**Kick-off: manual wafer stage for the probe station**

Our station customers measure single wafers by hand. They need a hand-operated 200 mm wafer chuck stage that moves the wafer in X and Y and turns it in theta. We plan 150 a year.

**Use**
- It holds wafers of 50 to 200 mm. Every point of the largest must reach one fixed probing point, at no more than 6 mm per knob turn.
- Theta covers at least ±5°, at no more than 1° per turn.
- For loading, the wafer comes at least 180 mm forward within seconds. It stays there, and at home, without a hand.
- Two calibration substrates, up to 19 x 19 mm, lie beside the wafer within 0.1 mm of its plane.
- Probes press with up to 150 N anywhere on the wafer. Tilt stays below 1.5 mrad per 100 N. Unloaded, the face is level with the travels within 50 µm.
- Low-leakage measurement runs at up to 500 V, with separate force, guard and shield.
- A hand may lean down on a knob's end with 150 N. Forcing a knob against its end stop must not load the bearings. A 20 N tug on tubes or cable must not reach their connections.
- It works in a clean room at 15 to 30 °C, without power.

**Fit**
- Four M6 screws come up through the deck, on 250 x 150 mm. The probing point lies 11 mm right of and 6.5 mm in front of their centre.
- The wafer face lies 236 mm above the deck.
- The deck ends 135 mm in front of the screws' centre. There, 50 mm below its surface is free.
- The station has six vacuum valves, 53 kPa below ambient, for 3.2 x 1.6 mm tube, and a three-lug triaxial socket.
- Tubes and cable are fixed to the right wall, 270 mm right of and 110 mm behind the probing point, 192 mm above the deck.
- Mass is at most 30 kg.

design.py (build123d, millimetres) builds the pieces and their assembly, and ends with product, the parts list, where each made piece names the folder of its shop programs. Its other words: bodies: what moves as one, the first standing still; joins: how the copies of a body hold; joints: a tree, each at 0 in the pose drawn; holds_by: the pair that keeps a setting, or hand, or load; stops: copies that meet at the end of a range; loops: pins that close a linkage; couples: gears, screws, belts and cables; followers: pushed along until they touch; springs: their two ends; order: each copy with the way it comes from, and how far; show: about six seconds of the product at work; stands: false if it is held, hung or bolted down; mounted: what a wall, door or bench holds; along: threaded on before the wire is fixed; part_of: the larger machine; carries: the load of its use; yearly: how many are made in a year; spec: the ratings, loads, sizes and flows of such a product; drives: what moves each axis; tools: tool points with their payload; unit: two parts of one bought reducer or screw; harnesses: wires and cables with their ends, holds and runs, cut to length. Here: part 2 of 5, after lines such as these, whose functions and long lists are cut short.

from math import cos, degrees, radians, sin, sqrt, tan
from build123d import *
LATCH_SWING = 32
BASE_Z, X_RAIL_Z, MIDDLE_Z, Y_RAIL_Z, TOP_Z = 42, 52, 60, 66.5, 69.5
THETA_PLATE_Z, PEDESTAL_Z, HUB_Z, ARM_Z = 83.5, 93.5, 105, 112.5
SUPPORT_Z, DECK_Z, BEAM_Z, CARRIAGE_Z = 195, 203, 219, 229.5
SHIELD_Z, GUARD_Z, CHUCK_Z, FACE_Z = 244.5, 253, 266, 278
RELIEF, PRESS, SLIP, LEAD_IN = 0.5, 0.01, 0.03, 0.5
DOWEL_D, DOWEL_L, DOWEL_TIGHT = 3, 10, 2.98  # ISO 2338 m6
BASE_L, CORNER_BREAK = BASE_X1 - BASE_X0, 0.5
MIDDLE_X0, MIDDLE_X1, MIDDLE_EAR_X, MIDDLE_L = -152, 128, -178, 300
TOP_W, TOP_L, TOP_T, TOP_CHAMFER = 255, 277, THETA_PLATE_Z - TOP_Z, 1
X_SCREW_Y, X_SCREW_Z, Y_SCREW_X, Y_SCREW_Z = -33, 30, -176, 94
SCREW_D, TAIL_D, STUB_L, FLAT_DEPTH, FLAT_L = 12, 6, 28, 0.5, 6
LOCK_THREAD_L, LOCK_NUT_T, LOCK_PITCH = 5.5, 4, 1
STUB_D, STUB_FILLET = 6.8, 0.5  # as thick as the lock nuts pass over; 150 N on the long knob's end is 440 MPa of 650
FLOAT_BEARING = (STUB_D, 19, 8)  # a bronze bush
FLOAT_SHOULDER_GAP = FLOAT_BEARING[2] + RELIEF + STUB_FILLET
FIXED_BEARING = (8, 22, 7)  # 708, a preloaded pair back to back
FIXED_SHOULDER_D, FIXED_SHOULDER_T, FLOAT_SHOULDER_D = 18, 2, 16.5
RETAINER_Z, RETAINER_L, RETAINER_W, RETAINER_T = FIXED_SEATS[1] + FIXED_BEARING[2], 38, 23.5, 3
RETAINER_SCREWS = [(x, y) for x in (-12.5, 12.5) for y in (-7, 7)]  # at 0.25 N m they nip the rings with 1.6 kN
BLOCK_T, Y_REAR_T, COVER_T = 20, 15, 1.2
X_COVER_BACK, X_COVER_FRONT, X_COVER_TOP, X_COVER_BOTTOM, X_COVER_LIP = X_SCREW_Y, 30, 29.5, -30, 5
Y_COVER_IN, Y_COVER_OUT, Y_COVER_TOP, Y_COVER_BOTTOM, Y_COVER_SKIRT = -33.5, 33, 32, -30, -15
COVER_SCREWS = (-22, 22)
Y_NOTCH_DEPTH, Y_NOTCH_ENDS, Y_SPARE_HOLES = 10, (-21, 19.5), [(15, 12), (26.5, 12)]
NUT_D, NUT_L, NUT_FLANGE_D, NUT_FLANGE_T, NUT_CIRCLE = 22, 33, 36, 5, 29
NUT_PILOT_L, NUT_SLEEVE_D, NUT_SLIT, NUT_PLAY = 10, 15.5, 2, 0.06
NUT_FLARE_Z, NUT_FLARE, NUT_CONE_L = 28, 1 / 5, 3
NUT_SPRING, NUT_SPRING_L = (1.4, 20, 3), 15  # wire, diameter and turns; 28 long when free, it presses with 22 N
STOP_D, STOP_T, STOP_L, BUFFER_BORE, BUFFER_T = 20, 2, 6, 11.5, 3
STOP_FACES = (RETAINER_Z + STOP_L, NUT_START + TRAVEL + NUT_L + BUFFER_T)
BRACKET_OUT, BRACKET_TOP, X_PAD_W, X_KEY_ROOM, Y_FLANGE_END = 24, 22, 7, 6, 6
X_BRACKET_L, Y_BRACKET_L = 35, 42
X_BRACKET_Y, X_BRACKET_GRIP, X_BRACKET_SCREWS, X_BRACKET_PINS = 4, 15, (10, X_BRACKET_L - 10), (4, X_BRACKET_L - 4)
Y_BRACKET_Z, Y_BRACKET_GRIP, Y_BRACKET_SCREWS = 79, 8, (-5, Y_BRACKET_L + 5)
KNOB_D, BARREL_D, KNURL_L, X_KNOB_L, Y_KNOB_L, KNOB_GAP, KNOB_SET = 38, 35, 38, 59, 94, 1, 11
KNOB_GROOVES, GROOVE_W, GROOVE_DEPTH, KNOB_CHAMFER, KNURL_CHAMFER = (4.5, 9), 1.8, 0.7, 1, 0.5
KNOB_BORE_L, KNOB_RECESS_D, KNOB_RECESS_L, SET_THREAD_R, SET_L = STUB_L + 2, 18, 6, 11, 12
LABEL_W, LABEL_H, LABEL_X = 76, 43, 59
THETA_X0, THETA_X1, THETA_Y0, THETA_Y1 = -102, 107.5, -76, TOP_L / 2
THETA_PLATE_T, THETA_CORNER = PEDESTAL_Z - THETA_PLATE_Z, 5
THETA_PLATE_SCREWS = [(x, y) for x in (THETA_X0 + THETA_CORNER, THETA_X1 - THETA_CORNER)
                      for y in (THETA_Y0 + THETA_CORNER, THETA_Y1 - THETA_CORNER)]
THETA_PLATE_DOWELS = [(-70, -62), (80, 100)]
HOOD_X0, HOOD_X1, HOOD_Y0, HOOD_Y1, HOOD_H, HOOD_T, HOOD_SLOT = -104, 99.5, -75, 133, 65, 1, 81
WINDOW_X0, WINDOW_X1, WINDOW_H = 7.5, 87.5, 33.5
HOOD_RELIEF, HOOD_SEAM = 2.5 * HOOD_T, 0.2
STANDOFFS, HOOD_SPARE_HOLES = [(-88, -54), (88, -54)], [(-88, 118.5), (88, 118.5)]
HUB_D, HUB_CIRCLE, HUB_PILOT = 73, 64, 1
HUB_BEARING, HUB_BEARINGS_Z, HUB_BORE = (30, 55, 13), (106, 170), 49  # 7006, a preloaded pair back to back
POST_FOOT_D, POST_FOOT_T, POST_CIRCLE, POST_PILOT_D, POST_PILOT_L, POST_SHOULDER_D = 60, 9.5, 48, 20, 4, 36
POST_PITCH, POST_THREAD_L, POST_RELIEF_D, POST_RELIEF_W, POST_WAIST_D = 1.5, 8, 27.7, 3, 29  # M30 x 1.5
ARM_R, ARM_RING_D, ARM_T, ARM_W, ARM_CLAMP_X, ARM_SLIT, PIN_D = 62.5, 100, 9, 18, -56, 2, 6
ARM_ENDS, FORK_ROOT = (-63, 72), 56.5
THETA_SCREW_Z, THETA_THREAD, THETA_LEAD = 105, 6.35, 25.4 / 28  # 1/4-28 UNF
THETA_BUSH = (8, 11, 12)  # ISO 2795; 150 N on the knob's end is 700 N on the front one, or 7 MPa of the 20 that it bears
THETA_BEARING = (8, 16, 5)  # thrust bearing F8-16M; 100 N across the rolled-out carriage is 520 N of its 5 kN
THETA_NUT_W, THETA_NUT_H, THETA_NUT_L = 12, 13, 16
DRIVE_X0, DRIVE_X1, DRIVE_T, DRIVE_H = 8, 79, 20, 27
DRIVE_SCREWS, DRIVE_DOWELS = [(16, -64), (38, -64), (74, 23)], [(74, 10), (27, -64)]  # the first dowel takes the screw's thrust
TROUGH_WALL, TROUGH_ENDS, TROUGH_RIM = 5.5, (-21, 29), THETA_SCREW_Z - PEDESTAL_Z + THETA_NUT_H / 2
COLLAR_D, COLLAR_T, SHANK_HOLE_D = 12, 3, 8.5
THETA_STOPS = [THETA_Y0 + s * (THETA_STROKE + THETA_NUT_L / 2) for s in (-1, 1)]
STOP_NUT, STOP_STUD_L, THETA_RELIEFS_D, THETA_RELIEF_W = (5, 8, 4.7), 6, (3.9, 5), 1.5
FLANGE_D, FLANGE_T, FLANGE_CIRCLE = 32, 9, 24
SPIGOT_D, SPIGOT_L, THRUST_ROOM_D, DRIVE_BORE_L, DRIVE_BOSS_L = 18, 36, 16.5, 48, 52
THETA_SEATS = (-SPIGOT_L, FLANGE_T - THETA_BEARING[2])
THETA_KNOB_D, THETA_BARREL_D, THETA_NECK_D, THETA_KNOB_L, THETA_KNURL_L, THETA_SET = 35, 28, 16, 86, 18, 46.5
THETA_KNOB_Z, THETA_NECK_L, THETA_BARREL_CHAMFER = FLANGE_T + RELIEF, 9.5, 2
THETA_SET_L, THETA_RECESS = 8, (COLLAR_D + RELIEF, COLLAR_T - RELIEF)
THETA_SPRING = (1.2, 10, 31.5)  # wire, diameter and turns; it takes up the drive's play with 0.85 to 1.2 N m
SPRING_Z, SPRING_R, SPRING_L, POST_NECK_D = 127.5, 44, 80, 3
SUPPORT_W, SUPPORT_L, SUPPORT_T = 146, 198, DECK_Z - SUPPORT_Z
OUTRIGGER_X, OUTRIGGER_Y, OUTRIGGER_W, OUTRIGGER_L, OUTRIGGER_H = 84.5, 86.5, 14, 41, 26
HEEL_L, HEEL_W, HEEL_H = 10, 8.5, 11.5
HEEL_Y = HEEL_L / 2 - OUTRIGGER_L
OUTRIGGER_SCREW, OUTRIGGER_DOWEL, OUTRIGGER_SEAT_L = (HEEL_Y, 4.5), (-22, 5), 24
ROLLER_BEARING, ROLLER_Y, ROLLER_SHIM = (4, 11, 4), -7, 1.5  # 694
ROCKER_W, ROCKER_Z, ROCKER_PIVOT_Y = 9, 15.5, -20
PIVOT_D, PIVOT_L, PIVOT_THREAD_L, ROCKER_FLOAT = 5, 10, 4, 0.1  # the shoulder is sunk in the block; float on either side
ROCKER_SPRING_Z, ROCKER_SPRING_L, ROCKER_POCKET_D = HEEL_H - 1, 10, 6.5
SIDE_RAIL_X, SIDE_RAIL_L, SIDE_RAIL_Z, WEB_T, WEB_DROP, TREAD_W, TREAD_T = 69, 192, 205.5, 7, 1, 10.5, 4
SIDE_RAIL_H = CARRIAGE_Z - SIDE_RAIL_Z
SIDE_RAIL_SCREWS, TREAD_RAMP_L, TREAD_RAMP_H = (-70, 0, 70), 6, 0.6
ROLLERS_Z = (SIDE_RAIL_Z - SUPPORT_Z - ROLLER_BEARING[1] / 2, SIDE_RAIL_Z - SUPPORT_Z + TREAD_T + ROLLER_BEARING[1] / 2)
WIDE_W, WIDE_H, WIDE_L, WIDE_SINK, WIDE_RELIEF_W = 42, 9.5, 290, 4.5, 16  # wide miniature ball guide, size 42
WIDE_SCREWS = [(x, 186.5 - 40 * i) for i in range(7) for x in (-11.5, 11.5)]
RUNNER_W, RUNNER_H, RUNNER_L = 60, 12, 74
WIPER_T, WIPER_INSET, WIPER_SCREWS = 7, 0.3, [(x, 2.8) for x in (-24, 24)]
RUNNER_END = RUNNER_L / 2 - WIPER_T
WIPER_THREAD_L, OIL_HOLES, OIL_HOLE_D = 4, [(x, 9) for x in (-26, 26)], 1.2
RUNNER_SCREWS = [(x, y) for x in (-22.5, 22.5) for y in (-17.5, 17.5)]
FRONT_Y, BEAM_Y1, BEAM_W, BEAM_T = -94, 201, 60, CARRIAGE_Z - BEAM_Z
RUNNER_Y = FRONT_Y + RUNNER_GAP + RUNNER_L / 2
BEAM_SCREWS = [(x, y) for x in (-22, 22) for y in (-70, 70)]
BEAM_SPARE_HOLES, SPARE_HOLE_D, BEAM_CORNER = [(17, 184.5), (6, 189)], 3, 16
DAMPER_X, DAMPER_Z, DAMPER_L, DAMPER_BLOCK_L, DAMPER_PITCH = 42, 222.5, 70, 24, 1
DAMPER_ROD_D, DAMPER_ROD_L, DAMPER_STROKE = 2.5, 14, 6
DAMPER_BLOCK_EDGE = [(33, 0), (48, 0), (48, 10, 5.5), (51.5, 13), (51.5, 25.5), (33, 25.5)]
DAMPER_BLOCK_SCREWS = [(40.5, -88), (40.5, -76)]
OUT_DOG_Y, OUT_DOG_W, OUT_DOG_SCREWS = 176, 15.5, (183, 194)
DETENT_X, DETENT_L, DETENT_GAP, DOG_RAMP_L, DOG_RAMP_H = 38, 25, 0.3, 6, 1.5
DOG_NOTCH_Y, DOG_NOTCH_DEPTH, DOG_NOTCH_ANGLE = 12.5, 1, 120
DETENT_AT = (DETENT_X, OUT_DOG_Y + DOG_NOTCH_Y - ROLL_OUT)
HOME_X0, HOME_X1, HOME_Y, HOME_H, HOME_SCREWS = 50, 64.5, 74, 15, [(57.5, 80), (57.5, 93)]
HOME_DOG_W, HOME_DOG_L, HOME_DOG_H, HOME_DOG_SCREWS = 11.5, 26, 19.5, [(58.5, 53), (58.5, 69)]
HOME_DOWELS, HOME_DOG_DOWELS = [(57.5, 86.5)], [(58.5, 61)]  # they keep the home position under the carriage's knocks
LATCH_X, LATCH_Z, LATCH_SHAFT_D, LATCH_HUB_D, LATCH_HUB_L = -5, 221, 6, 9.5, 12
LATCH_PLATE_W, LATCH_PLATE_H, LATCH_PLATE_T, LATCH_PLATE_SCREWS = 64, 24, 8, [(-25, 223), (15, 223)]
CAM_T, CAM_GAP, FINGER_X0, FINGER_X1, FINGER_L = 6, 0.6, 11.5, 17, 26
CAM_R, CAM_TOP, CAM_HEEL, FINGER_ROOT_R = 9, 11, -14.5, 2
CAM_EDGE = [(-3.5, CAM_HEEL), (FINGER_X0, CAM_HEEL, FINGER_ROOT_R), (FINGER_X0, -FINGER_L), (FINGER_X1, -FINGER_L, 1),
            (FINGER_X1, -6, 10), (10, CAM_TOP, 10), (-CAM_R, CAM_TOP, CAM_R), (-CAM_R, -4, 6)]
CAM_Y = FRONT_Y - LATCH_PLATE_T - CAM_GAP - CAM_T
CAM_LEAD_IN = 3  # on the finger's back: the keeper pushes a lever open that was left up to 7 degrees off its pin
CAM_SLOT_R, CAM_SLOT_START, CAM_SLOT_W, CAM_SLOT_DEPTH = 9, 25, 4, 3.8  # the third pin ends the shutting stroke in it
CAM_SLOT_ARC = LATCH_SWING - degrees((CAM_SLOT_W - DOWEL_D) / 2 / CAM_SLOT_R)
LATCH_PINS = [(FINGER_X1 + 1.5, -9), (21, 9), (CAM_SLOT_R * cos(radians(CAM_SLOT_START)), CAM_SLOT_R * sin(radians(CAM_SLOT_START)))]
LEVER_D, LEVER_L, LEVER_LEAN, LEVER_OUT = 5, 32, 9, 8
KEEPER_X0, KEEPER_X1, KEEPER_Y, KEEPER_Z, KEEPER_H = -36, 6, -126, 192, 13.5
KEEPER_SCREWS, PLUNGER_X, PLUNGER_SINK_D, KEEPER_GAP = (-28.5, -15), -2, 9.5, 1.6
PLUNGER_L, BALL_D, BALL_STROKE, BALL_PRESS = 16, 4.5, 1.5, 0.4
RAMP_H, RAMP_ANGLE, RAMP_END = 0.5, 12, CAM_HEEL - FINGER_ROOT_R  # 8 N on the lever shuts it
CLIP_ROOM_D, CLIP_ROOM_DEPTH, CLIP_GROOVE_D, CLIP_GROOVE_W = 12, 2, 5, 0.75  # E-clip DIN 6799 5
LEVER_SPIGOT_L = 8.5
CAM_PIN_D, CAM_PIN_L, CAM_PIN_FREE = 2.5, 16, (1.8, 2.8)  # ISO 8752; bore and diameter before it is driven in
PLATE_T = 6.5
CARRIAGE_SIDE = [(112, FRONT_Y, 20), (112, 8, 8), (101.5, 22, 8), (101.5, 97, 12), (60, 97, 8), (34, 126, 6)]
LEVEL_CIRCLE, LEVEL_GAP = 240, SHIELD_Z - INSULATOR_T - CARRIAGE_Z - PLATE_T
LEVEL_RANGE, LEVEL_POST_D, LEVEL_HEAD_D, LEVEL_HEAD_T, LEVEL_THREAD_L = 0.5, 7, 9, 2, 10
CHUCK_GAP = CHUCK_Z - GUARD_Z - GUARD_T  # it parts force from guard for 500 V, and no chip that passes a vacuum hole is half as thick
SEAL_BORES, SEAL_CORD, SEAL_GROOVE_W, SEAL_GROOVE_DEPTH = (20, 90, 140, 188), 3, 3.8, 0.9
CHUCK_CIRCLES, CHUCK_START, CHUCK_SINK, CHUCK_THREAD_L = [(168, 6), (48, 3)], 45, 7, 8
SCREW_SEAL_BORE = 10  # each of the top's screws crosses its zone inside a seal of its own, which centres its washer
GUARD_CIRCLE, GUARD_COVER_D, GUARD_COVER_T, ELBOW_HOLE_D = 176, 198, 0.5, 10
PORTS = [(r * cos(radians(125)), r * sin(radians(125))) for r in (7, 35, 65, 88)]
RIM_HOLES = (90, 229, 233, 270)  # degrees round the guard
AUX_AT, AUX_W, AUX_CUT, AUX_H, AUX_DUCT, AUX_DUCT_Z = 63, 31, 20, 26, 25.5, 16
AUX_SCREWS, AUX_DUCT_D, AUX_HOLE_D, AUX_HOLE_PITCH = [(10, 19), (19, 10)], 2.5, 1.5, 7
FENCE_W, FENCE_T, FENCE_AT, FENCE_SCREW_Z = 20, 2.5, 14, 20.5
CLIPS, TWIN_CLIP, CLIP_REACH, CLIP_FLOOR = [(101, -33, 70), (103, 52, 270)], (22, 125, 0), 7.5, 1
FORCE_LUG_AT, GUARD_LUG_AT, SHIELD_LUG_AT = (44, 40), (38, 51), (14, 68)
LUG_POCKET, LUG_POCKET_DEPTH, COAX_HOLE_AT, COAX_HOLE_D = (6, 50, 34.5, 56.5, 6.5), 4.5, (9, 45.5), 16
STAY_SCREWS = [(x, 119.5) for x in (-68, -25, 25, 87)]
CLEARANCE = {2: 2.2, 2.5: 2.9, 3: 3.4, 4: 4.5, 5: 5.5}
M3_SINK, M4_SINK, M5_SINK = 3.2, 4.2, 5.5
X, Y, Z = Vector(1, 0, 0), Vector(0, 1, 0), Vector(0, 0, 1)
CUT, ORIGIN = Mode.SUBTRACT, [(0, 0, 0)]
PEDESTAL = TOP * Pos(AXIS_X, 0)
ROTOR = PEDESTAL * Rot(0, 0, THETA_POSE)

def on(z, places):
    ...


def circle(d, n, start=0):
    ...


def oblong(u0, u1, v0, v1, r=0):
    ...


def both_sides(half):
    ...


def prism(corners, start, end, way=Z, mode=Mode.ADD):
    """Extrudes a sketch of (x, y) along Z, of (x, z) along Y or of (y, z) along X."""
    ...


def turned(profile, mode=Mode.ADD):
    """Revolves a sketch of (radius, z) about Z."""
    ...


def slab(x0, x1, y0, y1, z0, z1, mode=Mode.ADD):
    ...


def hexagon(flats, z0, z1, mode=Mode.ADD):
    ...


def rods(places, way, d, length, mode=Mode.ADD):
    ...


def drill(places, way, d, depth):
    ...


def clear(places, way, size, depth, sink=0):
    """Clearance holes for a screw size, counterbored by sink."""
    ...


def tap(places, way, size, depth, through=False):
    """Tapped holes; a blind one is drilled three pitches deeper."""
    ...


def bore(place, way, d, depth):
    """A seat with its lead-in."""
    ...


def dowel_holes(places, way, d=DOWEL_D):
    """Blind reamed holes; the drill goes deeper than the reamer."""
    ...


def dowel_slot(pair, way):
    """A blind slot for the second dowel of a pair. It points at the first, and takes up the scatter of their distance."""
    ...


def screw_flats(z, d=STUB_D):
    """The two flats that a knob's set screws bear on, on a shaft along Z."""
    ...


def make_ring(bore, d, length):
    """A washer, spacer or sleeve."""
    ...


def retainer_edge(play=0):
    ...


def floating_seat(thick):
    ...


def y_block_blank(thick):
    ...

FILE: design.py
def make_y_float_block():
    with BuildPart() as block:
        y_block_blank(Y_REAR_T)
        slab(Y_COVER_IN, Y_COVER_IN + Y_NOTCH_DEPTH, *Y_NOTCH_ENDS, 0, Y_REAR_T, CUT)
        floating_seat(Y_REAR_T)
        tap(on(Y_REAR_T, Y_SPARE_HOLES), -Z, 3, 6)
    return block.part


def make_bearing_retainer():
    with BuildPart() as retainer:
        prism(retainer_edge(), 0, RETAINER_T)
        drill(ORIGIN, Z, FIXED_SHOULDER_D, RETAINER_T)
        clear(on(0, RETAINER_SCREWS), Z, 3, RETAINER_T)
    return retainer.part


def make_screw_spacer():
    """Carries a lock nut's pressure to the bearings' inner rings, through the block's shoulder and over the thread's run-out."""
    return make_ring(FIXED_BEARING[0] + 0.1, SCREW_D, FIXED_SHOULDER_T)


def make_float_bush():
    """The screw's far end turns in it, and slides as far as plate and screw differ in length."""
    bore, d, length = FLOAT_BEARING
    return make_ring(bore, d - SLIP, length)


def make_screw_stop():
    """A lock nut clamps it on the screw's shoulder; its flange carries the buffer that the lead nut runs against."""
    with BuildPart() as stop:
        rods(ORIGIN, Z, STOP_D, STOP_T)
        rods(ORIGIN, Z, SCREW_D, STOP_L)
        drill(ORIGIN, Z, FIXED_BEARING[0] + 0.1, STOP_L)
    return stop.part


def make_lead_screw(span, far_knob):
    """Rolled 12 x 5 screw with its ends machined for the bearings, stops, lock nuts and knobs."""
    stub, journal, shoulder, end = (STUB_D - SLIP) / 2, FIXED_BEARING[0] / 2, span - FLOAT_SHOULDER_GAP, span + STUB_L
    far = stub if far_knob else TAIL_D / 2
    with BuildPart() as screw:
        turned([(0, -STUB_L), (stub - LEAD_IN, -STUB_L), (stub, LEAD_IN - STUB_L), (stub, -LOCK_THREAD_L, STUB_FILLET),
                (journal, -LOCK_THREAD_L), (journal, shoulder), (stub, shoulder, STUB_FILLET),
                *([] if far_knob else [(stub, span), (far, span + LEAD_IN)]), (far, end - LEAD_IN), (far - LEAD_IN, end), (0, end)])
        turned(oblong(0, SCREW_D / 2, *STOP_FACES))
        screw_flats(-KNOB_GAP - KNOB_SET)
        if far_knob:
            screw_flats(span + KNOB_GAP + KNOB_SET)
    return screw.part


NUT_SCREWS = circle(NUT_CIRCLE, 3, 30)


def make_lead_nut():
    """Its sleeve is slit into three threaded fingers with flared ends; the pilot has room to line up with the screw."""
    r, sleeve = (SCREW_D + NUT_PLAY) / 2, NUT_SLEEVE_D / 2
    with BuildPart() as nut:
        turned([(r, 0), (sleeve, 0), (sleeve, NUT_FLARE_Z), (sleeve + NUT_FLARE * (NUT_L - NUT_FLARE_Z), NUT_L), (r, NUT_L)])
        with PolarLocations(sleeve, 3):
            Box(sleeve, NUT_SLIT, 2 * NUT_L, mode=CUT)
        turned(oblong(r, (NUT_D - RELIEF) / 2, 0, NUT_PILOT_L))
        turned(oblong(r, NUT_FLANGE_D / 2, -NUT_FLANGE_T, 0))
        clear(on(0, NUT_SCREWS), -Z, 3, NUT_FLANGE_T)
    return nut.part


def make_nut_collar():
    """The spring drives it up the flare and closes the fingers on the thread: that takes out the backlash and keeps the setting."""
    r, sleeve, seat, end = NUT_D / 2 - RELIEF, NUT_SLEEVE_D / 2, NUT_PILOT_L + NUT_SPRING_L, NUT_FLARE_Z + NUT_CONE_L
    with BuildPart() as collar:
        turned([(sleeve, seat), (r, seat), (r, end), (sleeve + NUT_FLARE * NUT_CONE_L, end), (sleeve, NUT_FLARE_Z)])
        drill(ORIGIN, Z, NUT_SLEEVE_D + NUT_PLAY, NUT_L)
    return collar.part


def nut_seat(length):
    bore((0, 0, 0), Z, NUT_D, length)
    tap(on(0, NUT_SCREWS), Z, 3, 9)


X_PAD = (X_SCREW_Y - X_BRACKET_Y, MIDDLE_Z - X_SCREW_Z)
X_PAD_DOWELS = [(*X_PAD, u) for u in X_BRACKET_PINS]


def make_x_nut_bracket():
    (post, top), half = X_PAD, X_PAD_W / 2
    with BuildPart() as bracket:
        prism([(BRACKET_OUT, -BRACKET_TOP, 3), (BRACKET_OUT, BRACKET_TOP, 3), (post + half, BRACKET_TOP), (post + half, top),
               (post - half, top), (post - half, top - X_BRACKET_GRIP), (post + X_KEY_ROOM, top - X_BRACKET_GRIP),
               (post + X_KEY_ROOM, -BRACKET_TOP, 12)], 0, X_BRACKET_L)
        nut_seat(X_BRACKET_L)
        clear([(post, top, u) for u in X_BRACKET_SCREWS], -Y, 3, X_BRACKET_GRIP)
        dowel_holes(X_PAD_DOWELS[:1], -Y)
        dowel_slot(X_PAD_DOWELS, -Y)
    return bracket.part


def make_y_nut_bracket():
    face, sole = Y_SCREW_X + TOP_W / 2, TOP_Z + RELIEF - Y_SCREW_Z
    with BuildPart() as bracket:
        prism([(face, sole), (BRACKET_OUT, sole), (BRACKET_OUT, BRACKET_TOP), (-BRACKET_OUT, BRACKET_TOP),
               (-BRACKET_OUT, Y_COVER_SKIRT - 1), (face, Y_COVER_SKIRT - 1)], 0, Y_BRACKET_L)
        slab(face, face + Y_BRACKET_GRIP, sole, THETA_PLATE_Z - Y_SCREW_Z,
             Y_BRACKET_SCREWS[0] - Y_FLANGE_END, Y_BRACKET_SCREWS[1] + Y_FLANGE_END)
        nut_seat(Y_BRACKET_L)
        clear([(face, Y_BRACKET_Z - Y_SCREW_Z, u) for u in Y_BRACKET_SCREWS], X, 4, Y_BRACKET_GRIP)
    return bracket.part


X_COVER_HOLES = [(X_COVER_FRONT, y, z) for y in COVER_SCREWS for z in (BLOCK_T / 2, BASE_L - BLOCK_T / 2)]
Y_COVER_HOLES = [(Y_COVER_OUT, y, z) for y in COVER_SCREWS for z in (BLOCK_T / 2, MIDDLE_L - Y_REAR_T / 2)]


def make_x_cover():
    t, front, top, bottom = COVER_T, X_COVER_FRONT, X_COVER_TOP, X_COVER_BOTTOM
    with BuildPart() as cover:
        prism([(X_COVER_BACK, top), (front, top, 2 * t), (front, bottom, 2 * t), (X_COVER_LIP, bottom),
               (X_COVER_LIP, bottom + t), (front - t, bottom + t, t), (front - t, top - t, t), (X_COVER_BACK, top - t)], 0, BASE_L)
        clear(X_COVER_HOLES, -X, 3, t)
    return cover.part


def make_y_cover():
    t, inner, outer, top = COVER_T, Y_COVER_IN, Y_COVER_OUT, Y_COVER_TOP
    with BuildPart() as cover:
        prism([(outer, Y_COVER_BOTTOM), (outer, top, 2 * t), (inner, top, 2 * t), (inner, Y_COVER_SKIRT),
               (inner + t, Y_COVER_SKIRT), (inner + t, top - t, t), (outer - t, top - t, t), (outer - t, Y_COVER_BOTTOM)], 0, MIDDLE_L)
        clear(Y_COVER_HOLES, -X, 3, t)
    return cover.part


def make_label():
    with BuildPart() as label:
        prism(oblong(-LABEL_W / 2, LABEL_W / 2, -LABEL_H / 2, LABEL_H / 2, 2), -0.2, 0, Y)
    return label.part


def knurled_head(d, start, end):
    r = d / 2
    turned([(0, start), (r - KNURL_CHAMFER, start), (r, start + KNURL_CHAMFER), (r, end - KNOB_CHAMFER), (r - KNOB_CHAMFER, end), (0, end)])
    for groove in KNOB_GROOVES:
        turned(oblong(r - GROOVE_DEPTH, r, end - groove - GROOVE_W, end - groove), CUT)


def set_screw_hole(z, way):
    tap([Z * z], way, 4, SET_THREAD_R, through=True)
    clear([Z * z + way * SET_THREAD_R], way, 4, BARREL_D / 2)


def make_knob(length):
    with BuildPart() as knob:
        rods(ORIGIN, Z, BARREL_D, length - KNURL_L)
        knurled_head(KNOB_D, length - KNURL_L, length)  # diamond knurl
        drill(ORIGIN, Z, KNOB_RECESS_D, KNOB_RECESS_L)  # room for the lock nut
        drill(ORIGIN, Z, STUB_D, KNOB_BORE_L)
        for way in (X, Y):
            set_screw_hole(KNOB_SET, way)
    return knob.part


def make_x_knob():
    return make_knob(X_KNOB_L)


def make_y_knob():
    return make_knob(Y_KNOB_L)


def make_shaft_cap():
    grip = TAIL_D / 2 - 0.1
    with BuildPart() as cap:
        turned([(0, 0), (grip, 0), (grip, -13), (3.7, -13), (3.7, 1.5, 2.5), (0, 1.5)])
    return cap.part


# ======== Pedestal and theta drive
ARM_POST = (ROTOR * Pos(0, -SPRING_R)).position - PEDESTAL.position
PLATE_POST = (ARM_POST.X - SPRING_L, ARM_POST.Y)
FLANGE_SCREWS = circle(FLANGE_CIRCLE, 4, 45)
TROUGH_EDGE = oblong(ARM_R - THETA_NUT_W / 2, ARM_R + THETA_NUT_W / 2, TROUGH_ENDS[0], TROUGH_ENDS[1] + THETA_NUT_W / 2, 5)


def make_theta_plate():
    t = THETA_PLATE_T
    with BuildPart() as plate:
        prism(oblong(THETA_X0, THETA_X1, THETA_Y0, THETA_Y1, THETA_CORNER), 0, t)
        clear(on(t, THETA_PLATE_SCREWS), -Z, 4, t, M4_SINK)
        drill(on(0, THETA_PLATE_DOWELS[:1]), Z, DOWEL_D, t)
        dowel_slot(on(0, THETA_PLATE_DOWELS), Z)
        bore((0, 0, t), -Z, POST_PILOT_D, t)
        clear(on(0, circle(POST_CIRCLE, 4, 45)), Z, 5, t, M5_SINK)
        tap(on(t, [*DRIVE_SCREWS, *STANDOFFS, *STAY_SCREWS, PLATE_POST]), -Z, 4, t, through=True)
        dowel_holes(on(t, DRIVE_DOWELS), -Z, DOWEL_TIGHT)
    return plate.part


def make_pedestal_cover():
    t, h = HOOD_T, HOOD_H
    with BuildPart() as cover:
        # Top and sides, then the front
        prism([(HOOD_X0, 0), (HOOD_X0, h, 2 * t), (HOOD_X1, h, 2 * t), (HOOD_X1, 0), (HOOD_X1 - t, 0), (HOOD_X1 - t, h - t, t),
               (HOOD_X0 + t, h - t, t), (HOOD_X0 + t, 0)], HOOD_Y0 + 2 * t, HOOD_Y1, Y)
        prism([(HOOD_Y0, 0), (HOOD_Y0, h, 2 * t), (HOOD_Y0 + 3 * t, h), (HOOD_Y0 + 3 * t, h - t), (HOOD_Y0 + t, h - t, t),
               (HOOD_Y0 + t, 0)], HOOD_X0 + 2 * t, HOOD_X1 - 2 * t, X)
        # Butted corners, relieved where the bends meet
        slab(HOOD_X0 + t, HOOD_X1 - t, HOOD_Y0, HOOD_Y0 + t, 0, h - HOOD_RELIEF)
        for x in (HOOD_X0, HOOD_X1 - t):
            slab(x, x + t, HOOD_Y0 + t + HOOD_SEAM, HOOD_Y1, 0, h - HOOD_RELIEF)
        for x in (HOOD_X0, HOOD_X1 - HOOD_RELIEF):
            slab(x, x + HOOD_RELIEF, HOOD_Y0, HOOD_Y0 + HOOD_RELIEF, h - HOOD_RELIEF, h, CUT)
        slab(WINDOW_X0, WINDOW_X1, HOOD_Y0, HOOD_Y0 + t, 0, WINDOW_H, CUT)
        drill([(0, 0, h)], -Z, HOOD_SLOT, t)
        slab(-HOOD_SLOT / 2, HOOD_SLOT / 2, 0, HOOD_Y1, h - t, h, CUT)
        clear(on(h, [*STANDOFFS, *HOOD_SPARE_HOLES]), -Z, 4, t)
    return cover.part


def make_standoff():
    with BuildPart() as standoff:
        hexagon(8, 0, HOOD_H - HOOD_T)
        rods(ORIGIN, -Z, 4, 8)
        tap([(0, 0, HOOD_H - HOOD_T)], -Z, 4, 10)
    return standoff.part


POST_SEATS = [z - PEDESTAL_Z for z in HUB_BEARINGS_Z]
POST_THREAD_Z = POST_SEATS[1] + HUB_BEARING[2] + 1
POST_WAIST = [(HUB_BEARING[0] / 2, POST_SEATS[0] + HUB_BEARING[2]), (POST_WAIST_D / 2, POST_SEATS[0] + HUB_BEARING[2] + 2),
              (POST_WAIST_D / 2, POST_SEATS[1] - 2), (HUB_BEARING[0] / 2, POST_SEATS[1])]


def make_theta_post():
    r, end, pilot = HUB_BEARING[0] / 2, POST_THREAD_Z + POST_THREAD_L, POST_PILOT_D / 2 - 0.02
    foot, shoulder = POST_FOOT_D / 2, POST_SHOULDER_D / 2
    with BuildPart() as post:
        turned([(0, -POST_PILOT_L), (pilot - LEAD_IN, -POST_PILOT_L), (pilot, LEAD_IN - POST_PILOT_L), (pilot, 0),
                (foot, 0), (foot, POST_FOOT_T - LEAD_IN), (foot - LEAD_IN, POST_FOOT_T), (shoulder, POST_FOOT_T),
                (shoulder, POST_SEATS[0]), (r, POST_SEATS[0]), (r, end - 1), (r - 1, end), (0, end)])
        turned(POST_WAIST, CUT)
        turned(oblong(POST_RELIEF_D / 2, r, POST_THREAD_Z - POST_RELIEF_W, POST_THREAD_Z), CUT)
        tap(on(0, circle(POST_CIRCLE, 4, 45)), Z, 5, POST_FOOT_T, through=True)
    return post.part


def make_bearing_spacer():
    """Ground to the measured distance of its own hub's shoulders, within 0.002, and kept with that hub:
    the nut, at 15 N m, then closes the pair to the preload that is ground into it."""
    bore, _, width = HUB_BEARING
    return make_ring(bore + 0.1, POST_SHOULDER_D, HUB_BEARINGS_Z[1] - HUB_BEARINGS_Z[0] - width)


def make_post_nut():
    with BuildPart() as nut:
        turned([(15, 0), (19, 0), (22.5, 2), (22.5, 7), (15, 7)])
        with PolarLocations(22.5, 4):
            Box(4, 5, 14, mode=CUT)
    return nut.part


def make_hub():
    _, d, width = HUB_BEARING
    h = SUPPORT_Z + HUB_PILOT - HUB_Z
    with BuildPart() as hub:
        rods(ORIGIN, Z, HUB_D - 0.04, h)
        chamfer(hub.edges().filter_by(GeomType.CIRCLE), 0.3)
        drill(ORIGIN, Z, HUB_BORE, h)
        bore((0, 0, 0), Z, d - PRESS, HUB_BEARINGS_Z[0] + width - HUB_Z)
        bore((0, 0, h), -Z, d - PRESS, HUB_Z + h - HUB_BEARINGS_Z[1])
        tap(on(h, circle(HUB_CIRCLE, 6)), -Z, 4, 12)
    return hub.part

def make_theta_arm():
    half = ARM_W / 2
    with BuildPart() as arm:
        rods(ORIGIN, Z, ARM_RING_D, ARM_T)
        prism(oblong(*ARM_ENDS, -half, half, 2), 0, ARM_T)
        fillet([e for e in arm.edges().filter_by(Axis.Z)
                if abs(abs(e.center().Y) - half) < 0.01 and abs(e.center().X) < ARM_RING_D / 2], 2.5)
        drill(ORIGIN, Z, HUB_D, ARM_T)
        # Fork for the nut's pin, and the slit clamp
        prism(oblong(FORK_ROOT, 2 * ARM_R, -PIN_D / 2, PIN_D / 2, 2.5), 0, ARM_T, mode=CUT)
        slab(-ARM_RING_D, 0, -ARM_SLIT / 2, ARM_SLIT / 2, 0, ARM_T, CUT)
        clear([(ARM_CLAMP_X, 0, ARM_T / 2)], Y, 4, half)
        tap([(ARM_CLAMP_X, 0, ARM_T / 2)], -Y, 4, half, through=True)
        tap([(0, -SPRING_R, 0)], Z, 4, ARM_T, through=True)
    return arm.part


def make_theta_block():
    z, back, end = THETA_SCREW_Z - PEDESTAL_Z, THETA_Y0 + DRIVE_T, TROUGH_ENDS[1]
    mouth, left = (ARM_R, THETA_Y0, z), ARM_R - THETA_NUT_W / 2 - TROUGH_WALL
    with BuildPart() as block:
        prism([(DRIVE_X0, THETA_Y0), (DRIVE_X1, THETA_Y0), (DRIVE_X1, end, 3), (left, end, 3), (left, back, 5.5), (DRIVE_X0, back)],
              0, DRIVE_H)
        # The trough that guides the nut lies under the arm, and is open behind for the stop nut's socket
        slab(DRIVE_X0, DRIVE_X1, THETA_Y0 + DRIVE_BOSS_L, end, TROUGH_RIM, DRIVE_H, CUT)
        prism(TROUGH_EDGE, TROUGH_RIM - THETA_NUT_H, DRIVE_H, mode=CUT)
        drill([mouth], Y, SHANK_HOLE_D, -THETA_Y0)
        bore(mouth, Y, SPIGOT_D, DRIVE_BORE_L)
        tap([(ARM_R + u, THETA_Y0, z + v) for u, v in FLANGE_SCREWS], Y, 3, 8)
        clear(on(DRIVE_H, DRIVE_SCREWS), -Z, 4, DRIVE_H, DRIVE_H - TROUGH_RIM)
        dowel_holes(on(0, DRIVE_DOWELS[:1]), Z)
        dowel_slot(on(0, DRIVE_DOWELS), Z)
    return block.part


def make_theta_nut():
    w, h = THETA_NUT_W / 2 - 0.03, THETA_NUT_H / 2 - 0.05
    with BuildPart() as nut:
        prism(oblong(-w, w, -THETA_NUT_L / 2, THETA_NUT_L / 2, 3), -h, h)
        rods(ORIGIN, Z, PIN_D - 0.04, ARM_Z + ARM_T - 1 - THETA_SCREW_Z)
        chamfer(nut.edges().sort_by(Axis.Z)[-1], LEAD_IN)
        drill([(0, -THETA_NUT_L / 2, 0)], Y, THETA_THREAD, THETA_NUT_L)
    return nut.part


def make_theta_screw():
    """Its collar takes the thrust one way and its lock nut the other; the knob's set screws carry only torque."""
    stud, r, shank = STOP_NUT[0] / 2, THETA_THREAD / 2, (THETA_BUSH[0] - SLIP) / 2
    (rear, front), tip, end = THETA_STOPS, THETA_STOPS[0] - STOP_STUD_L, THETA_KNOB_Z + THETA_SET + 5
    with BuildPart() as screw:
        turned([(0, tip), (stud - LEAD_IN, tip), (stud, tip + LEAD_IN), (stud, rear), (r, rear), (r, front), (shank, front),
                (shank, end - LEAD_IN), (shank - LEAD_IN, end), (0, end)])
        rods([(0, 0, FLANGE_T)], Z, COLLAR_D, COLLAR_T)
        for shoulder, relief in zip(THETA_STOPS, THETA_RELIEFS_D):
            turned(oblong(relief / 2, shank, shoulder - THETA_RELIEF_W, shoulder), CUT)
        screw_flats(THETA_KNOB_Z + THETA_SET, THETA_BUSH[0])
    return screw.part


def make_theta_flange():
    """At either end it has a bush for the screw and the seat of a thrust bearing."""
    spigot = (SPIGOT_D - SLIP) / 2
    with BuildPart() as flange:
        rods(ORIGIN, Z, FLANGE_D, FLANGE_T)
        chamfer(flange.edges().sort_by(Axis.Z)[-1], 0.3)
        turned([(0, -SPIGOT_L), (spigot - 0.3, -SPIGOT_L), (spigot, 0.3 - SPIGOT_L), (spigot, 0), (0, 0)])
        drill([(0, 0, FLANGE_T)], -Z, THRUST_ROOM_D, THETA_BEARING[2])
        for z, way in zip(THETA_SEATS, (Z, -Z)):
            bore((0, 0, z), way, THETA_BUSH[1], SPIGOT_L)
        clear(on(FLANGE_T, FLANGE_SCREWS), -Z, 3, FLANGE_T, 3)
    return flange.part


THETA_SHANK = [(THETA_NECK_D / 2 - KNOB_CHAMFER, 0), (THETA_NECK_D / 2, KNOB_CHAMFER), (THETA_NECK_D / 2, THETA_NECK_L),
               (THETA_BARREL_D / 2 - THETA_BARREL_CHAMFER, THETA_NECK_L), (THETA_BARREL_D / 2, THETA_NECK_L + THETA_BARREL_CHAMFER),
               (THETA_BARREL_D / 2, THETA_KNOB_L - THETA_KNURL_L)]
THETA_BORE_L = THETA_SET + 7


def make_theta_knob():
    with BuildPart() as knob:
        turned([(0, 0), *THETA_SHANK, (0, THETA_KNOB_L - THETA_KNURL_L)])
        knurled_head(THETA_KNOB_D, THETA_KNOB_L - THETA_KNURL_L, THETA_KNOB_L)  # straight knurl
        drill(ORIGIN, Z, *THETA_RECESS)  # it seats on the screw's collar
        drill(ORIGIN, Z, THETA_BUSH[0], THETA_BORE_L)
        for way in (X, Y):
            set_screw_hole(THETA_SET, way)
    return knob.part


def make_spring_post(height):
    neck = POST_NECK_D / 2
    with BuildPart() as post:
        turned([(0, -7), (2, -7), (2, 0), (3, 0), (3, height - 1), (neck, height - 1), (neck, height + 1), (2, height + 1),
                (2, height + 2), (0, height + 2)])
    return post.part


def make_theta_spring():
    """Extension spring along Z, its eyes round posts at z = 0 and z = SPRING_L."""
    wire, d, turns = THETA_SPRING
    r = (d - wire) / 2
    eye = r - wire / 2 - POST_NECK_D / 2
    body = SPRING_L - 2 * (eye + r)
    with BuildPart() as spring:
        with BuildLine() as path:
            coil = Helix(body / turns, body, r, (0, 0, eye + r))
            for end, z, out in ((0, eye, -1), (1, SPRING_L - eye, 1)):
                Spline(coil @ end, (0, -r, z), tangents=[coil % end * out, Z * out])
                ThreePointArc((0, -r, z), (0, 0, z + out * r), (0, 0.8 * r, z - 0.6 * out * r))
        sweep(Face(Wire.make_circle(wire / 2, Plane(path.wire() @ 0, z_dir=path.wire() % 0))), path.wire())
    return spring.part


# ======== Support plate and roll-out guides
OUTRIGGERS = [(ROTOR * Rot(0, 0, turn) * Pos(hand * OUTRIGGER_X, OUTRIGGER_Y, SUPPORT_Z), hand) for hand in (1, -1) for turn in (0, 180)]


def make_support_plate():
    w, l, near = SUPPORT_W / 2, SUPPORT_L / 2, OUTRIGGER_Y - OUTRIGGER_L
    far = near + OUTRIGGER_SEAT_L
    with BuildPart() as plate:
        prism(both_sides([(w, -l), (w, -far, 3.5), (OUTRIGGER_X, -far), (OUTRIGGER_X, -near), (w, -near, 5), (w, near, 5),
                          (OUTRIGGER_X, near), (OUTRIGGER_X, far), (w, far, 3.5), (w, l)]), 0, SUPPORT_T)
        drill(ORIGIN, Z, HUB_D, HUB_PILOT)
        clear(on(SUPPORT_T, circle(HUB_CIRCLE, 6)), -Z, 4, SUPPORT_T, M4_SINK)
        clear(on(0, [*[(x, RUNNER_Y + y) for x, y in RUNNER_SCREWS], *DAMPER_BLOCK_SCREWS]), Z, 4, SUPPORT_T, M4_SINK)
        tap(on(0, HOME_SCREWS), Z, 4, SUPPORT_T, through=True)
        drill(on(0, HOME_DOWELS), Z, DOWEL_TIGHT, SUPPORT_T)
        tap(on(0, [DETENT_AT]), Z, 8, SUPPORT_T, through=True)
        tap([(x, -l, SUPPORT_T / 2) for x in KEEPER_SCREWS], Y, 4, 10)
        for side in (-1, 1):
            tap([(side * OUTRIGGER_X, s * (OUTRIGGER_Y + OUTRIGGER_SCREW[0]), OUTRIGGER_SCREW[1]) for s in (-1, 1)], X * -side, 4, 13)
            dowel_holes([(side * OUTRIGGER_X, s * (OUTRIGGER_Y + OUTRIGGER_DOWEL[0]), OUTRIGGER_DOWEL[1]) for s in (-1, 1)],
                        X * -side, DOWEL_TIGHT)
    return plate.part


def roller_block_features():
    """The block is swung on its dowel until the fixed roller bears under the tread, and is then screwed tight."""
    slab(0, OUTRIGGER_W, -OUTRIGGER_L, 0, 0, OUTRIGGER_H)
    slab(0, ROCKER_W + ROCKER_FLOAT, -OUTRIGGER_L, 0, ROCKER_Z - RELIEF, OUTRIGGER_H, CUT)
    # The heel takes the mounting screw and seats the rocker's spring
    for x, z in ((0, HEEL_H), (HEEL_W, 0)):
        slab(x, OUTRIGGER_W, -OUTRIGGER_L, HEEL_L - OUTRIGGER_L, z, OUTRIGGER_H, CUT)
    tap([(0, ROLLER_Y, ROLLERS_Z[0])], X, 4, 8)
    tap([(0, ROCKER_PIVOT_Y, ROLLERS_Z[1])], X, 3, OUTRIGGER_W, through=True)
    drill([(-ROCKER_FLOAT, ROCKER_PIVOT_Y, ROLLERS_Z[1])], X, PIVOT_D, PIVOT_L)
    clear([(0, *OUTRIGGER_SCREW)], X, 4, HEEL_W)
    dowel_holes([(0, *OUTRIGGER_DOWEL)], X)
    drill([(ROCKER_W / 2, HEEL_Y, ROCKER_SPRING_Z)], Z, ROCKER_POCKET_D, OUTRIGGER_H)


def make_right_roller_block():
    with BuildPart() as block:
        roller_block_features()
    return block.part


def make_left_roller_block():
    with BuildPart() as block:
        roller_block_features()
        mirror(about=Plane.YZ, mode=Mode.REPLACE)
    return block.part


def make_rocker():
    half, z = ROCKER_W / 2, ROLLERS_Z[1] - ROCKER_Z
    with BuildPart() as rocker:
        slab(-half, half, -OUTRIGGER_L, 0, 0, OUTRIGGER_H - ROCKER_Z)
        tap([(-half, ROLLER_Y, z)], X, 4, ROCKER_W, through=True)
        drill([(-half, ROCKER_PIVOT_Y, z)], X, PIVOT_D, ROCKER_W)
        drill([(0, HEEL_Y, 0)], Z, ROCKER_POCKET_D, ROCKER_SPRING_Z + ROCKER_SPRING_L - ROCKER_Z)
    return rocker.part


def make_rocker_pivot():
    with BuildPart() as screw:
        rods(ORIGIN, Z, 7, 3)
        rods(ORIGIN, -Z, PIVOT_D - SLIP, PIVOT_L)
        rods(ORIGIN, -Z, 3, PIVOT_L + PIVOT_THREAD_L)
        hexagon(2.5, 1.2, 3, CUT)
    return screw.part


def make_side_rail(stock=0):
    """The rollers' track is hardened; stock is what the top and both faces of the tread keep until they are ground."""
    half, edge, ramp = SIDE_RAIL_L / 2, WEB_T / 2 + TREAD_W, TREAD_RAMP_L * (1 + stock / TREAD_RAMP_H)
    with BuildPart() as rail:
        slab(-WEB_T / 2, WEB_T / 2, -half, half, -WEB_DROP, SIDE_RAIL_H + stock)
        # The tread, with lead-ins that ride up on the fixed rollers and lift the sprung ones
        prism(both_sides([(half - ramp, -stock), (half, TREAD_RAMP_H), (half, TREAD_T - TREAD_RAMP_H), (half - ramp, TREAD_T + stock)]),
              0, edge, X)
        tap([(0, y, SIDE_RAIL_H + stock) for y in SIDE_RAIL_SCREWS], -Z, 4, 10 + stock)
    return rail.part


def wide_section(play):
    w = WIDE_W / 2 + play
    return both_sides([(w - 0.3, -play), (w, 0.3 - play), (w, 1.1 + play), (w - 1.5, 2.6, 1.5), (w, 4.1 - play), (w, WIDE_H)])


def make_wide_rail():
    with BuildPart() as rail:
        prism(wide_section(0), FRONT_Y + 1, FRONT_Y + 1 + WIDE_L, Y)
        slab(-WIDE_RELIEF_W / 2, WIDE_RELIEF_W / 2, FRONT_Y, BEAM_Y1, WIDE_H - RELIEF, WIDE_H, CUT)
        clear(on(0, WIDE_SCREWS), Z, 4, WIDE_H, WIDE_SINK)
    return rail.part


def runner_blank(y0, y1, inset=0):
    lift = BEAM_Z - WIDE_H - DECK_Z
    slab(inset - RUNNER_W / 2, RUNNER_W / 2 - inset, y0, y1, inset, RUNNER_H - inset)
    prism([(x, z + lift, *r) for x, z, *r in wide_section(0.03)], y0, y1, Y, CUT)


def make_runner():
    with BuildPart() as runner:
        runner_blank(-RUNNER_END, RUNNER_END)
        for s in (-1, 1):
            drill([(x, s * RUNNER_END, z) for x, z in WIPER_SCREWS], Y * -s, 2, WIPER_THREAD_L)
        drill(on(0, RUNNER_SCREWS), Z, 4, 5.5)
    return runner.part


def make_runner_wiper():
    """The end cap that turns the balls back, wipes the rail and takes the oil."""
    with BuildPart() as wiper:
        runner_blank(RUNNER_END, RUNNER_L / 2, WIPER_INSET)
        clear([(x, RUNNER_END, z) for x, z in WIPER_SCREWS], Y, 2, WIPER_T)
        drill([(x, RUNNER_L / 2, z) for x, z in OIL_HOLES], -Y, OIL_HOLE_D, WIPER_T)
    return wiper.part


def make_rail_beam():
    w = BEAM_W / 2
    with BuildPart() as beam:
        prism([(-w, FRONT_Y), (w, FRONT_Y), (w, BEAM_Y1), (-w, BEAM_Y1, BEAM_CORNER)], 0, BEAM_T)
        tap(on(0, [*WIDE_SCREWS, *BEAM_SCREWS]), Z, 4, BEAM_T, through=True)
        drill(on(BEAM_T, BEAM_SPARE_HOLES), -Z, SPARE_HOLE_D, 6)
        tap([(x, FRONT_Y, z - BEAM_Z) for x, z in LATCH_PLATE_SCREWS], Y, 4, 10)
        tap([(w, y, BEAM_T / 2) for y in OUT_DOG_SCREWS], -X, 4, 10)
    return beam.part


def make_damper_block():
    with BuildPart() as block:
        prism(DAMPER_BLOCK_EDGE, FRONT_Y, FRONT_Y + DAMPER_BLOCK_L, Y)
        tap([(DAMPER_X, FRONT_Y, DAMPER_Z - DECK_Z)], Y, 8, DAMPER_BLOCK_L, through=True)
        tap(on(0, DAMPER_BLOCK_SCREWS), Z, 4, 10)
    return block.part


def make_damper():
    with BuildPart() as damper:
        rods(ORIGIN, Z, 8, DAMPER_L)
        chamfer(damper.edges().filter_by(GeomType.CIRCLE), 0.6)
        drill([(0, 0, DAMPER_L)], -Z, DAMPER_ROD_D + 0.04, DAMPER_ROD_L + RELIEF)
        slab(-4, 4, -0.5, 0.5, 0, 1.5, CUT)
    return damper.part


def make_out_dog():
    length, half = BEAM_Y1 - OUT_DOG_Y, DOG_NOTCH_DEPTH * tan(radians(DOG_NOTCH_ANGLE / 2))
    with BuildPart() as dog:
        prism([(0, DOG_RAMP_H), (DOG_RAMP_L, 0), (length, 0), (length, BEAM_T), (0, BEAM_T)], 0, OUT_DOG_W, X)
        prism([(DOG_NOTCH_Y - half, 0), (DOG_NOTCH_Y + half, 0), (DOG_NOTCH_Y, DOG_NOTCH_DEPTH)], 0, OUT_DOG_W, X, CUT)
        clear([(OUT_DOG_W, y - OUT_DOG_Y, BEAM_T / 2) for y in OUT_DOG_SCREWS], -X, 4, OUT_DOG_W, M4_SINK)
    return dog.part


def make_home_stop():
    with BuildPart() as stop:
        slab(HOME_X0, HOME_X1, HOME_Y, SUPPORT_L / 2, 0, HOME_H)
        clear(on(0, HOME_SCREWS), Z, 4, HOME_H)
        dowel_holes(on(0, HOME_DOWELS), Z)
    return stop.part


def make_home_dog():
    with BuildPart() as dog:
        slab(HOME_X1 - HOME_DOG_W, HOME_X1, HOME_Y - HOME_DOG_L, HOME_Y, -HOME_DOG_H, 0)
        tap(on(0, HOME_DOG_SCREWS), -Z, 4, 10)
        dowel_holes(on(0, HOME_DOG_DOWELS), -Z)
    return dog.part


# ======== Latch
LEVER_WAY = Vector(-sin(radians(LEVER_LEAN)), cos(radians(LEVER_LEAN)), 0)
CLIP_SEAT = -(CAM_T + CAM_GAP + LATCH_PLATE_T - CLIP_ROOM_DEPTH)
RAMP_W = RAMP_H / tan(radians(RAMP_ANGLE))
CAM_SLOT = Edge.make_circle(CAM_SLOT_R, start_angle=CAM_SLOT_START, end_angle=CAM_SLOT_START + CAM_SLOT_ARC)


def make_latch_keeper():
    back, z = -SUPPORT_L / 2, SUPPORT_Z + SUPPORT_T / 2 - KEEPER_Z
    wall = LATCH_X + FINGER_X0 * cos(radians(LATCH_SWING)) - FINGER_L * sin(radians(LATCH_SWING)) - RELIEF
    with BuildPart() as keeper:
        prism([(KEEPER_X0, KEEPER_Y), (KEEPER_X1, KEEPER_Y), (KEEPER_X1, CAM_Y - KEEPER_GAP), (wall, CAM_Y - KEEPER_GAP), (wall, back),
               (KEEPER_X0, back)], 0, KEEPER_H)
        clear([(x, KEEPER_Y, z) for x in KEEPER_SCREWS], Y, 4, back - KEEPER_Y, M4_SINK)
        tap([(PLUNGER_X, KEEPER_Y, z)], Y, 8, CAM_Y - KEEPER_Y, through=True)
        with Locations(Plane((PLUNGER_X, KEEPER_Y, z), z_dir=Y)):
            Cone(PLUNGER_SINK_D / 2, 0, PLUNGER_SINK_D / 2, align=(Align.CENTER, Align.CENTER, Align.MIN), mode=CUT)
    return keeper.part


def make_plunger(length):
    with BuildPart() as plunger:
        rods(ORIGIN, Z, 8, length)
        chamfer(plunger.edges().filter_by(GeomType.CIRCLE), 0.6)
        drill([(0, 0, length)], -Z, BALL_D + 0.04, BALL_D)
        slab(-4, 4, -0.6, 0.6, 0, 1.5, CUT)
    return plunger.part


def make_plunger_ball():
    with BuildPart() as ball:
        Sphere(BALL_D / 2)
    return ball.part


def make_latch_plate():
    w, h = LATCH_PLATE_W / 2, LATCH_PLATE_H / 2
    with BuildPart() as plate:
        prism(oblong(-w, w, -h, h, 1), 0, LATCH_PLATE_T)
        drill(ORIGIN, Z, LATCH_SHAFT_D, LATCH_PLATE_T)
        drill(ORIGIN, Z, CLIP_ROOM_D, CLIP_ROOM_DEPTH)
        slab(-CLIP_ROOM_D / 2, CLIP_ROOM_D / 2, -h, 0, 0, CLIP_ROOM_DEPTH, CUT)
        clear([(x - LATCH_X, z - LATCH_Z, LATCH_PLATE_T) for x, z in LATCH_PLATE_SCREWS], -Z, 4, LATCH_PLATE_T, M4_SINK)
        drill(on(0, LATCH_PINS), Z, DOWEL_TIGHT, LATCH_PLATE_T)
    return plate.part


def make_latch_cam():
    with BuildPart() as cam:
        prism(CAM_EDGE, -CAM_T, 0)
        chamfer([edge for edge in cam.edges().group_by(Axis.Z)[0]
                 if edge.center().X < FINGER_X0 + 0.01 and edge.center().Y < CAM_HEEL + 0.01], CAM_LEAD_IN)
        # The ramp that pushes the plunger in
        prism([(FINGER_X0, -RAMP_H), (FINGER_X0 + RAMP_W, 0), (FINGER_X0, 0)], -FINGER_L, RAMP_END, Y, CUT)
        with BuildSketch(Plane.XY.offset(-CAM_T)):
            SlotArc(CAM_SLOT, CAM_SLOT_W)
        extrude(amount=CAM_SLOT_DEPTH, mode=CUT)
        drill(ORIGIN, -Z, LATCH_SHAFT_D, CAM_T)
        drill([(-CAM_R, 0, -CAM_T / 2)], X, CAM_PIN_D, CAM_R + FINGER_X1)
    return cam.part


def make_latch_shaft():
    r, hub = LATCH_SHAFT_D / 2 - 0.02, LATCH_HUB_D / 2
    with BuildPart() as shaft:
        turned([(0, CLIP_SEAT - 1.8), (r - 0.3, CLIP_SEAT - 1.8), (r, CLIP_SEAT - 1.5), (r, 0), (hub, 0), (hub, LATCH_HUB_L - 0.8),
                (hub - 0.8, LATCH_HUB_L), (0, LATCH_HUB_L)])
        turned(oblong(CLIP_GROOVE_D / 2, hub, CLIP_SEAT - CLIP_GROOVE_W, CLIP_SEAT), CUT)
        drill([(-hub, 0, -CAM_T / 2)], X, CAM_PIN_D, LATCH_HUB_D)
        drill([Z * LEVER_OUT - LEVER_WAY * hub], LEVER_WAY, LEVER_D, LATCH_HUB_D)
    return shaft.part


def make_latch_lever():
    r, spigot = LEVER_D / 2, (LEVER_D - SLIP) / 2
    with BuildPart() as lever:
        turned([(0, -LEVER_SPIGOT_L), (spigot - LEAD_IN, -LEVER_SPIGOT_L), (spigot, LEAD_IN - LEVER_SPIGOT_L), (spigot, 0), (r, 0),
                (r, LEVER_L - LEAD_IN), (r - LEAD_IN, LEVER_L), (0, LEVER_L)])
    return lever.part


def make_cam_pin():
    bore, d = CAM_PIN_FREE
    with BuildPart() as pin:
        turned(oblong(bore / 2, d / 2, 0, CAM_PIN_L))
        slab(0, d, -0.5, 0.5, 0, CAM_PIN_L, CUT)
    return pin.part


def make_e_clip():
    with BuildPart() as clip:
        turned(oblong(2.5, 5.5, 0, 0.7))
        slab(0, 6, -2.05, 2.05, 0, 0.7, CUT)
    return clip.part


# ======== Chuck
LEVEL_POINTS = circle(LEVEL_CIRCLE, 3, 90)
CARRIAGE_SCREWS = [*BEAM_SCREWS, *HOME_DOG_SCREWS, *[(s * SIDE_RAIL_X, y) for s in (-1, 1) for y in SIDE_RAIL_SCREWS]]
CHUCK_SCREWS, GUARD_SCREWS = [p for d, n in CHUCK_CIRCLES for p in circle(d, n, CHUCK_START)], circle(GUARD_CIRCLE, 3, 90)
SCREW_SEALS = [*CHUCK_SCREWS, FORCE_LUG_AT]
SEAL_GROOVES = [*[(0, 0, bore) for bore in SEAL_BORES], *[(x, y, SCREW_SEAL_BORE) for x, y in SCREW_SEALS]]
SEAL_Z = CHUCK_Z - (CHUCK_GAP + SEAL_GROOVE_DEPTH) / 2
GUARD_COVER_HOLES = [*[(*p, CLEARANCE[4]) for p in GUARD_SCREWS], *[(*p, ELBOW_HOLE_D) for p in PORTS], (*COAX_HOLE_AT, COAX_HOLE_D)]
RIM_WAYS = [X.rotate(Axis.Z, angle) for angle in RIM_HOLES]
AUX_PLACES = [Rot(0, 0, turn) * Pos(AUX_AT, AUX_AT) for turn in (0, -90)]
AUX_HOLES = [tuple((place * Pos(*p)).position)[:2] for place in AUX_PLACES for p in AUX_SCREWS]
CLIP_SCREWS = [(x + CLIP_REACH * sin(radians(a)), y - CLIP_REACH * cos(radians(a))) for x, y, a in (*CLIPS, TWIN_CLIP)]
FENCES = [((FENCE_AT, AUX_W, FENCE_SCREW_Z), Y), ((AUX_W, FENCE_AT, FENCE_SCREW_Z), X)]


def make_carriage_plate():
    with BuildPart() as plate:
        prism(both_sides(CARRIAGE_SIDE), 0, PLATE_T)
        clear(on(PLATE_T, CARRIAGE_SCREWS), -Z, 4, PLATE_T, M4_SINK)
        drill(on(0, HOME_DOG_DOWELS), Z, DOWEL_TIGHT, PLATE_T)
        drill(on(0, LEVEL_POINTS), Z, LEVEL_POST_D, PLATE_T)
        drill(on(0, LEVEL_POINTS), Z, LEVEL_HEAD_D + RELIEF, LEVEL_HEAD_T)
    return plate.part
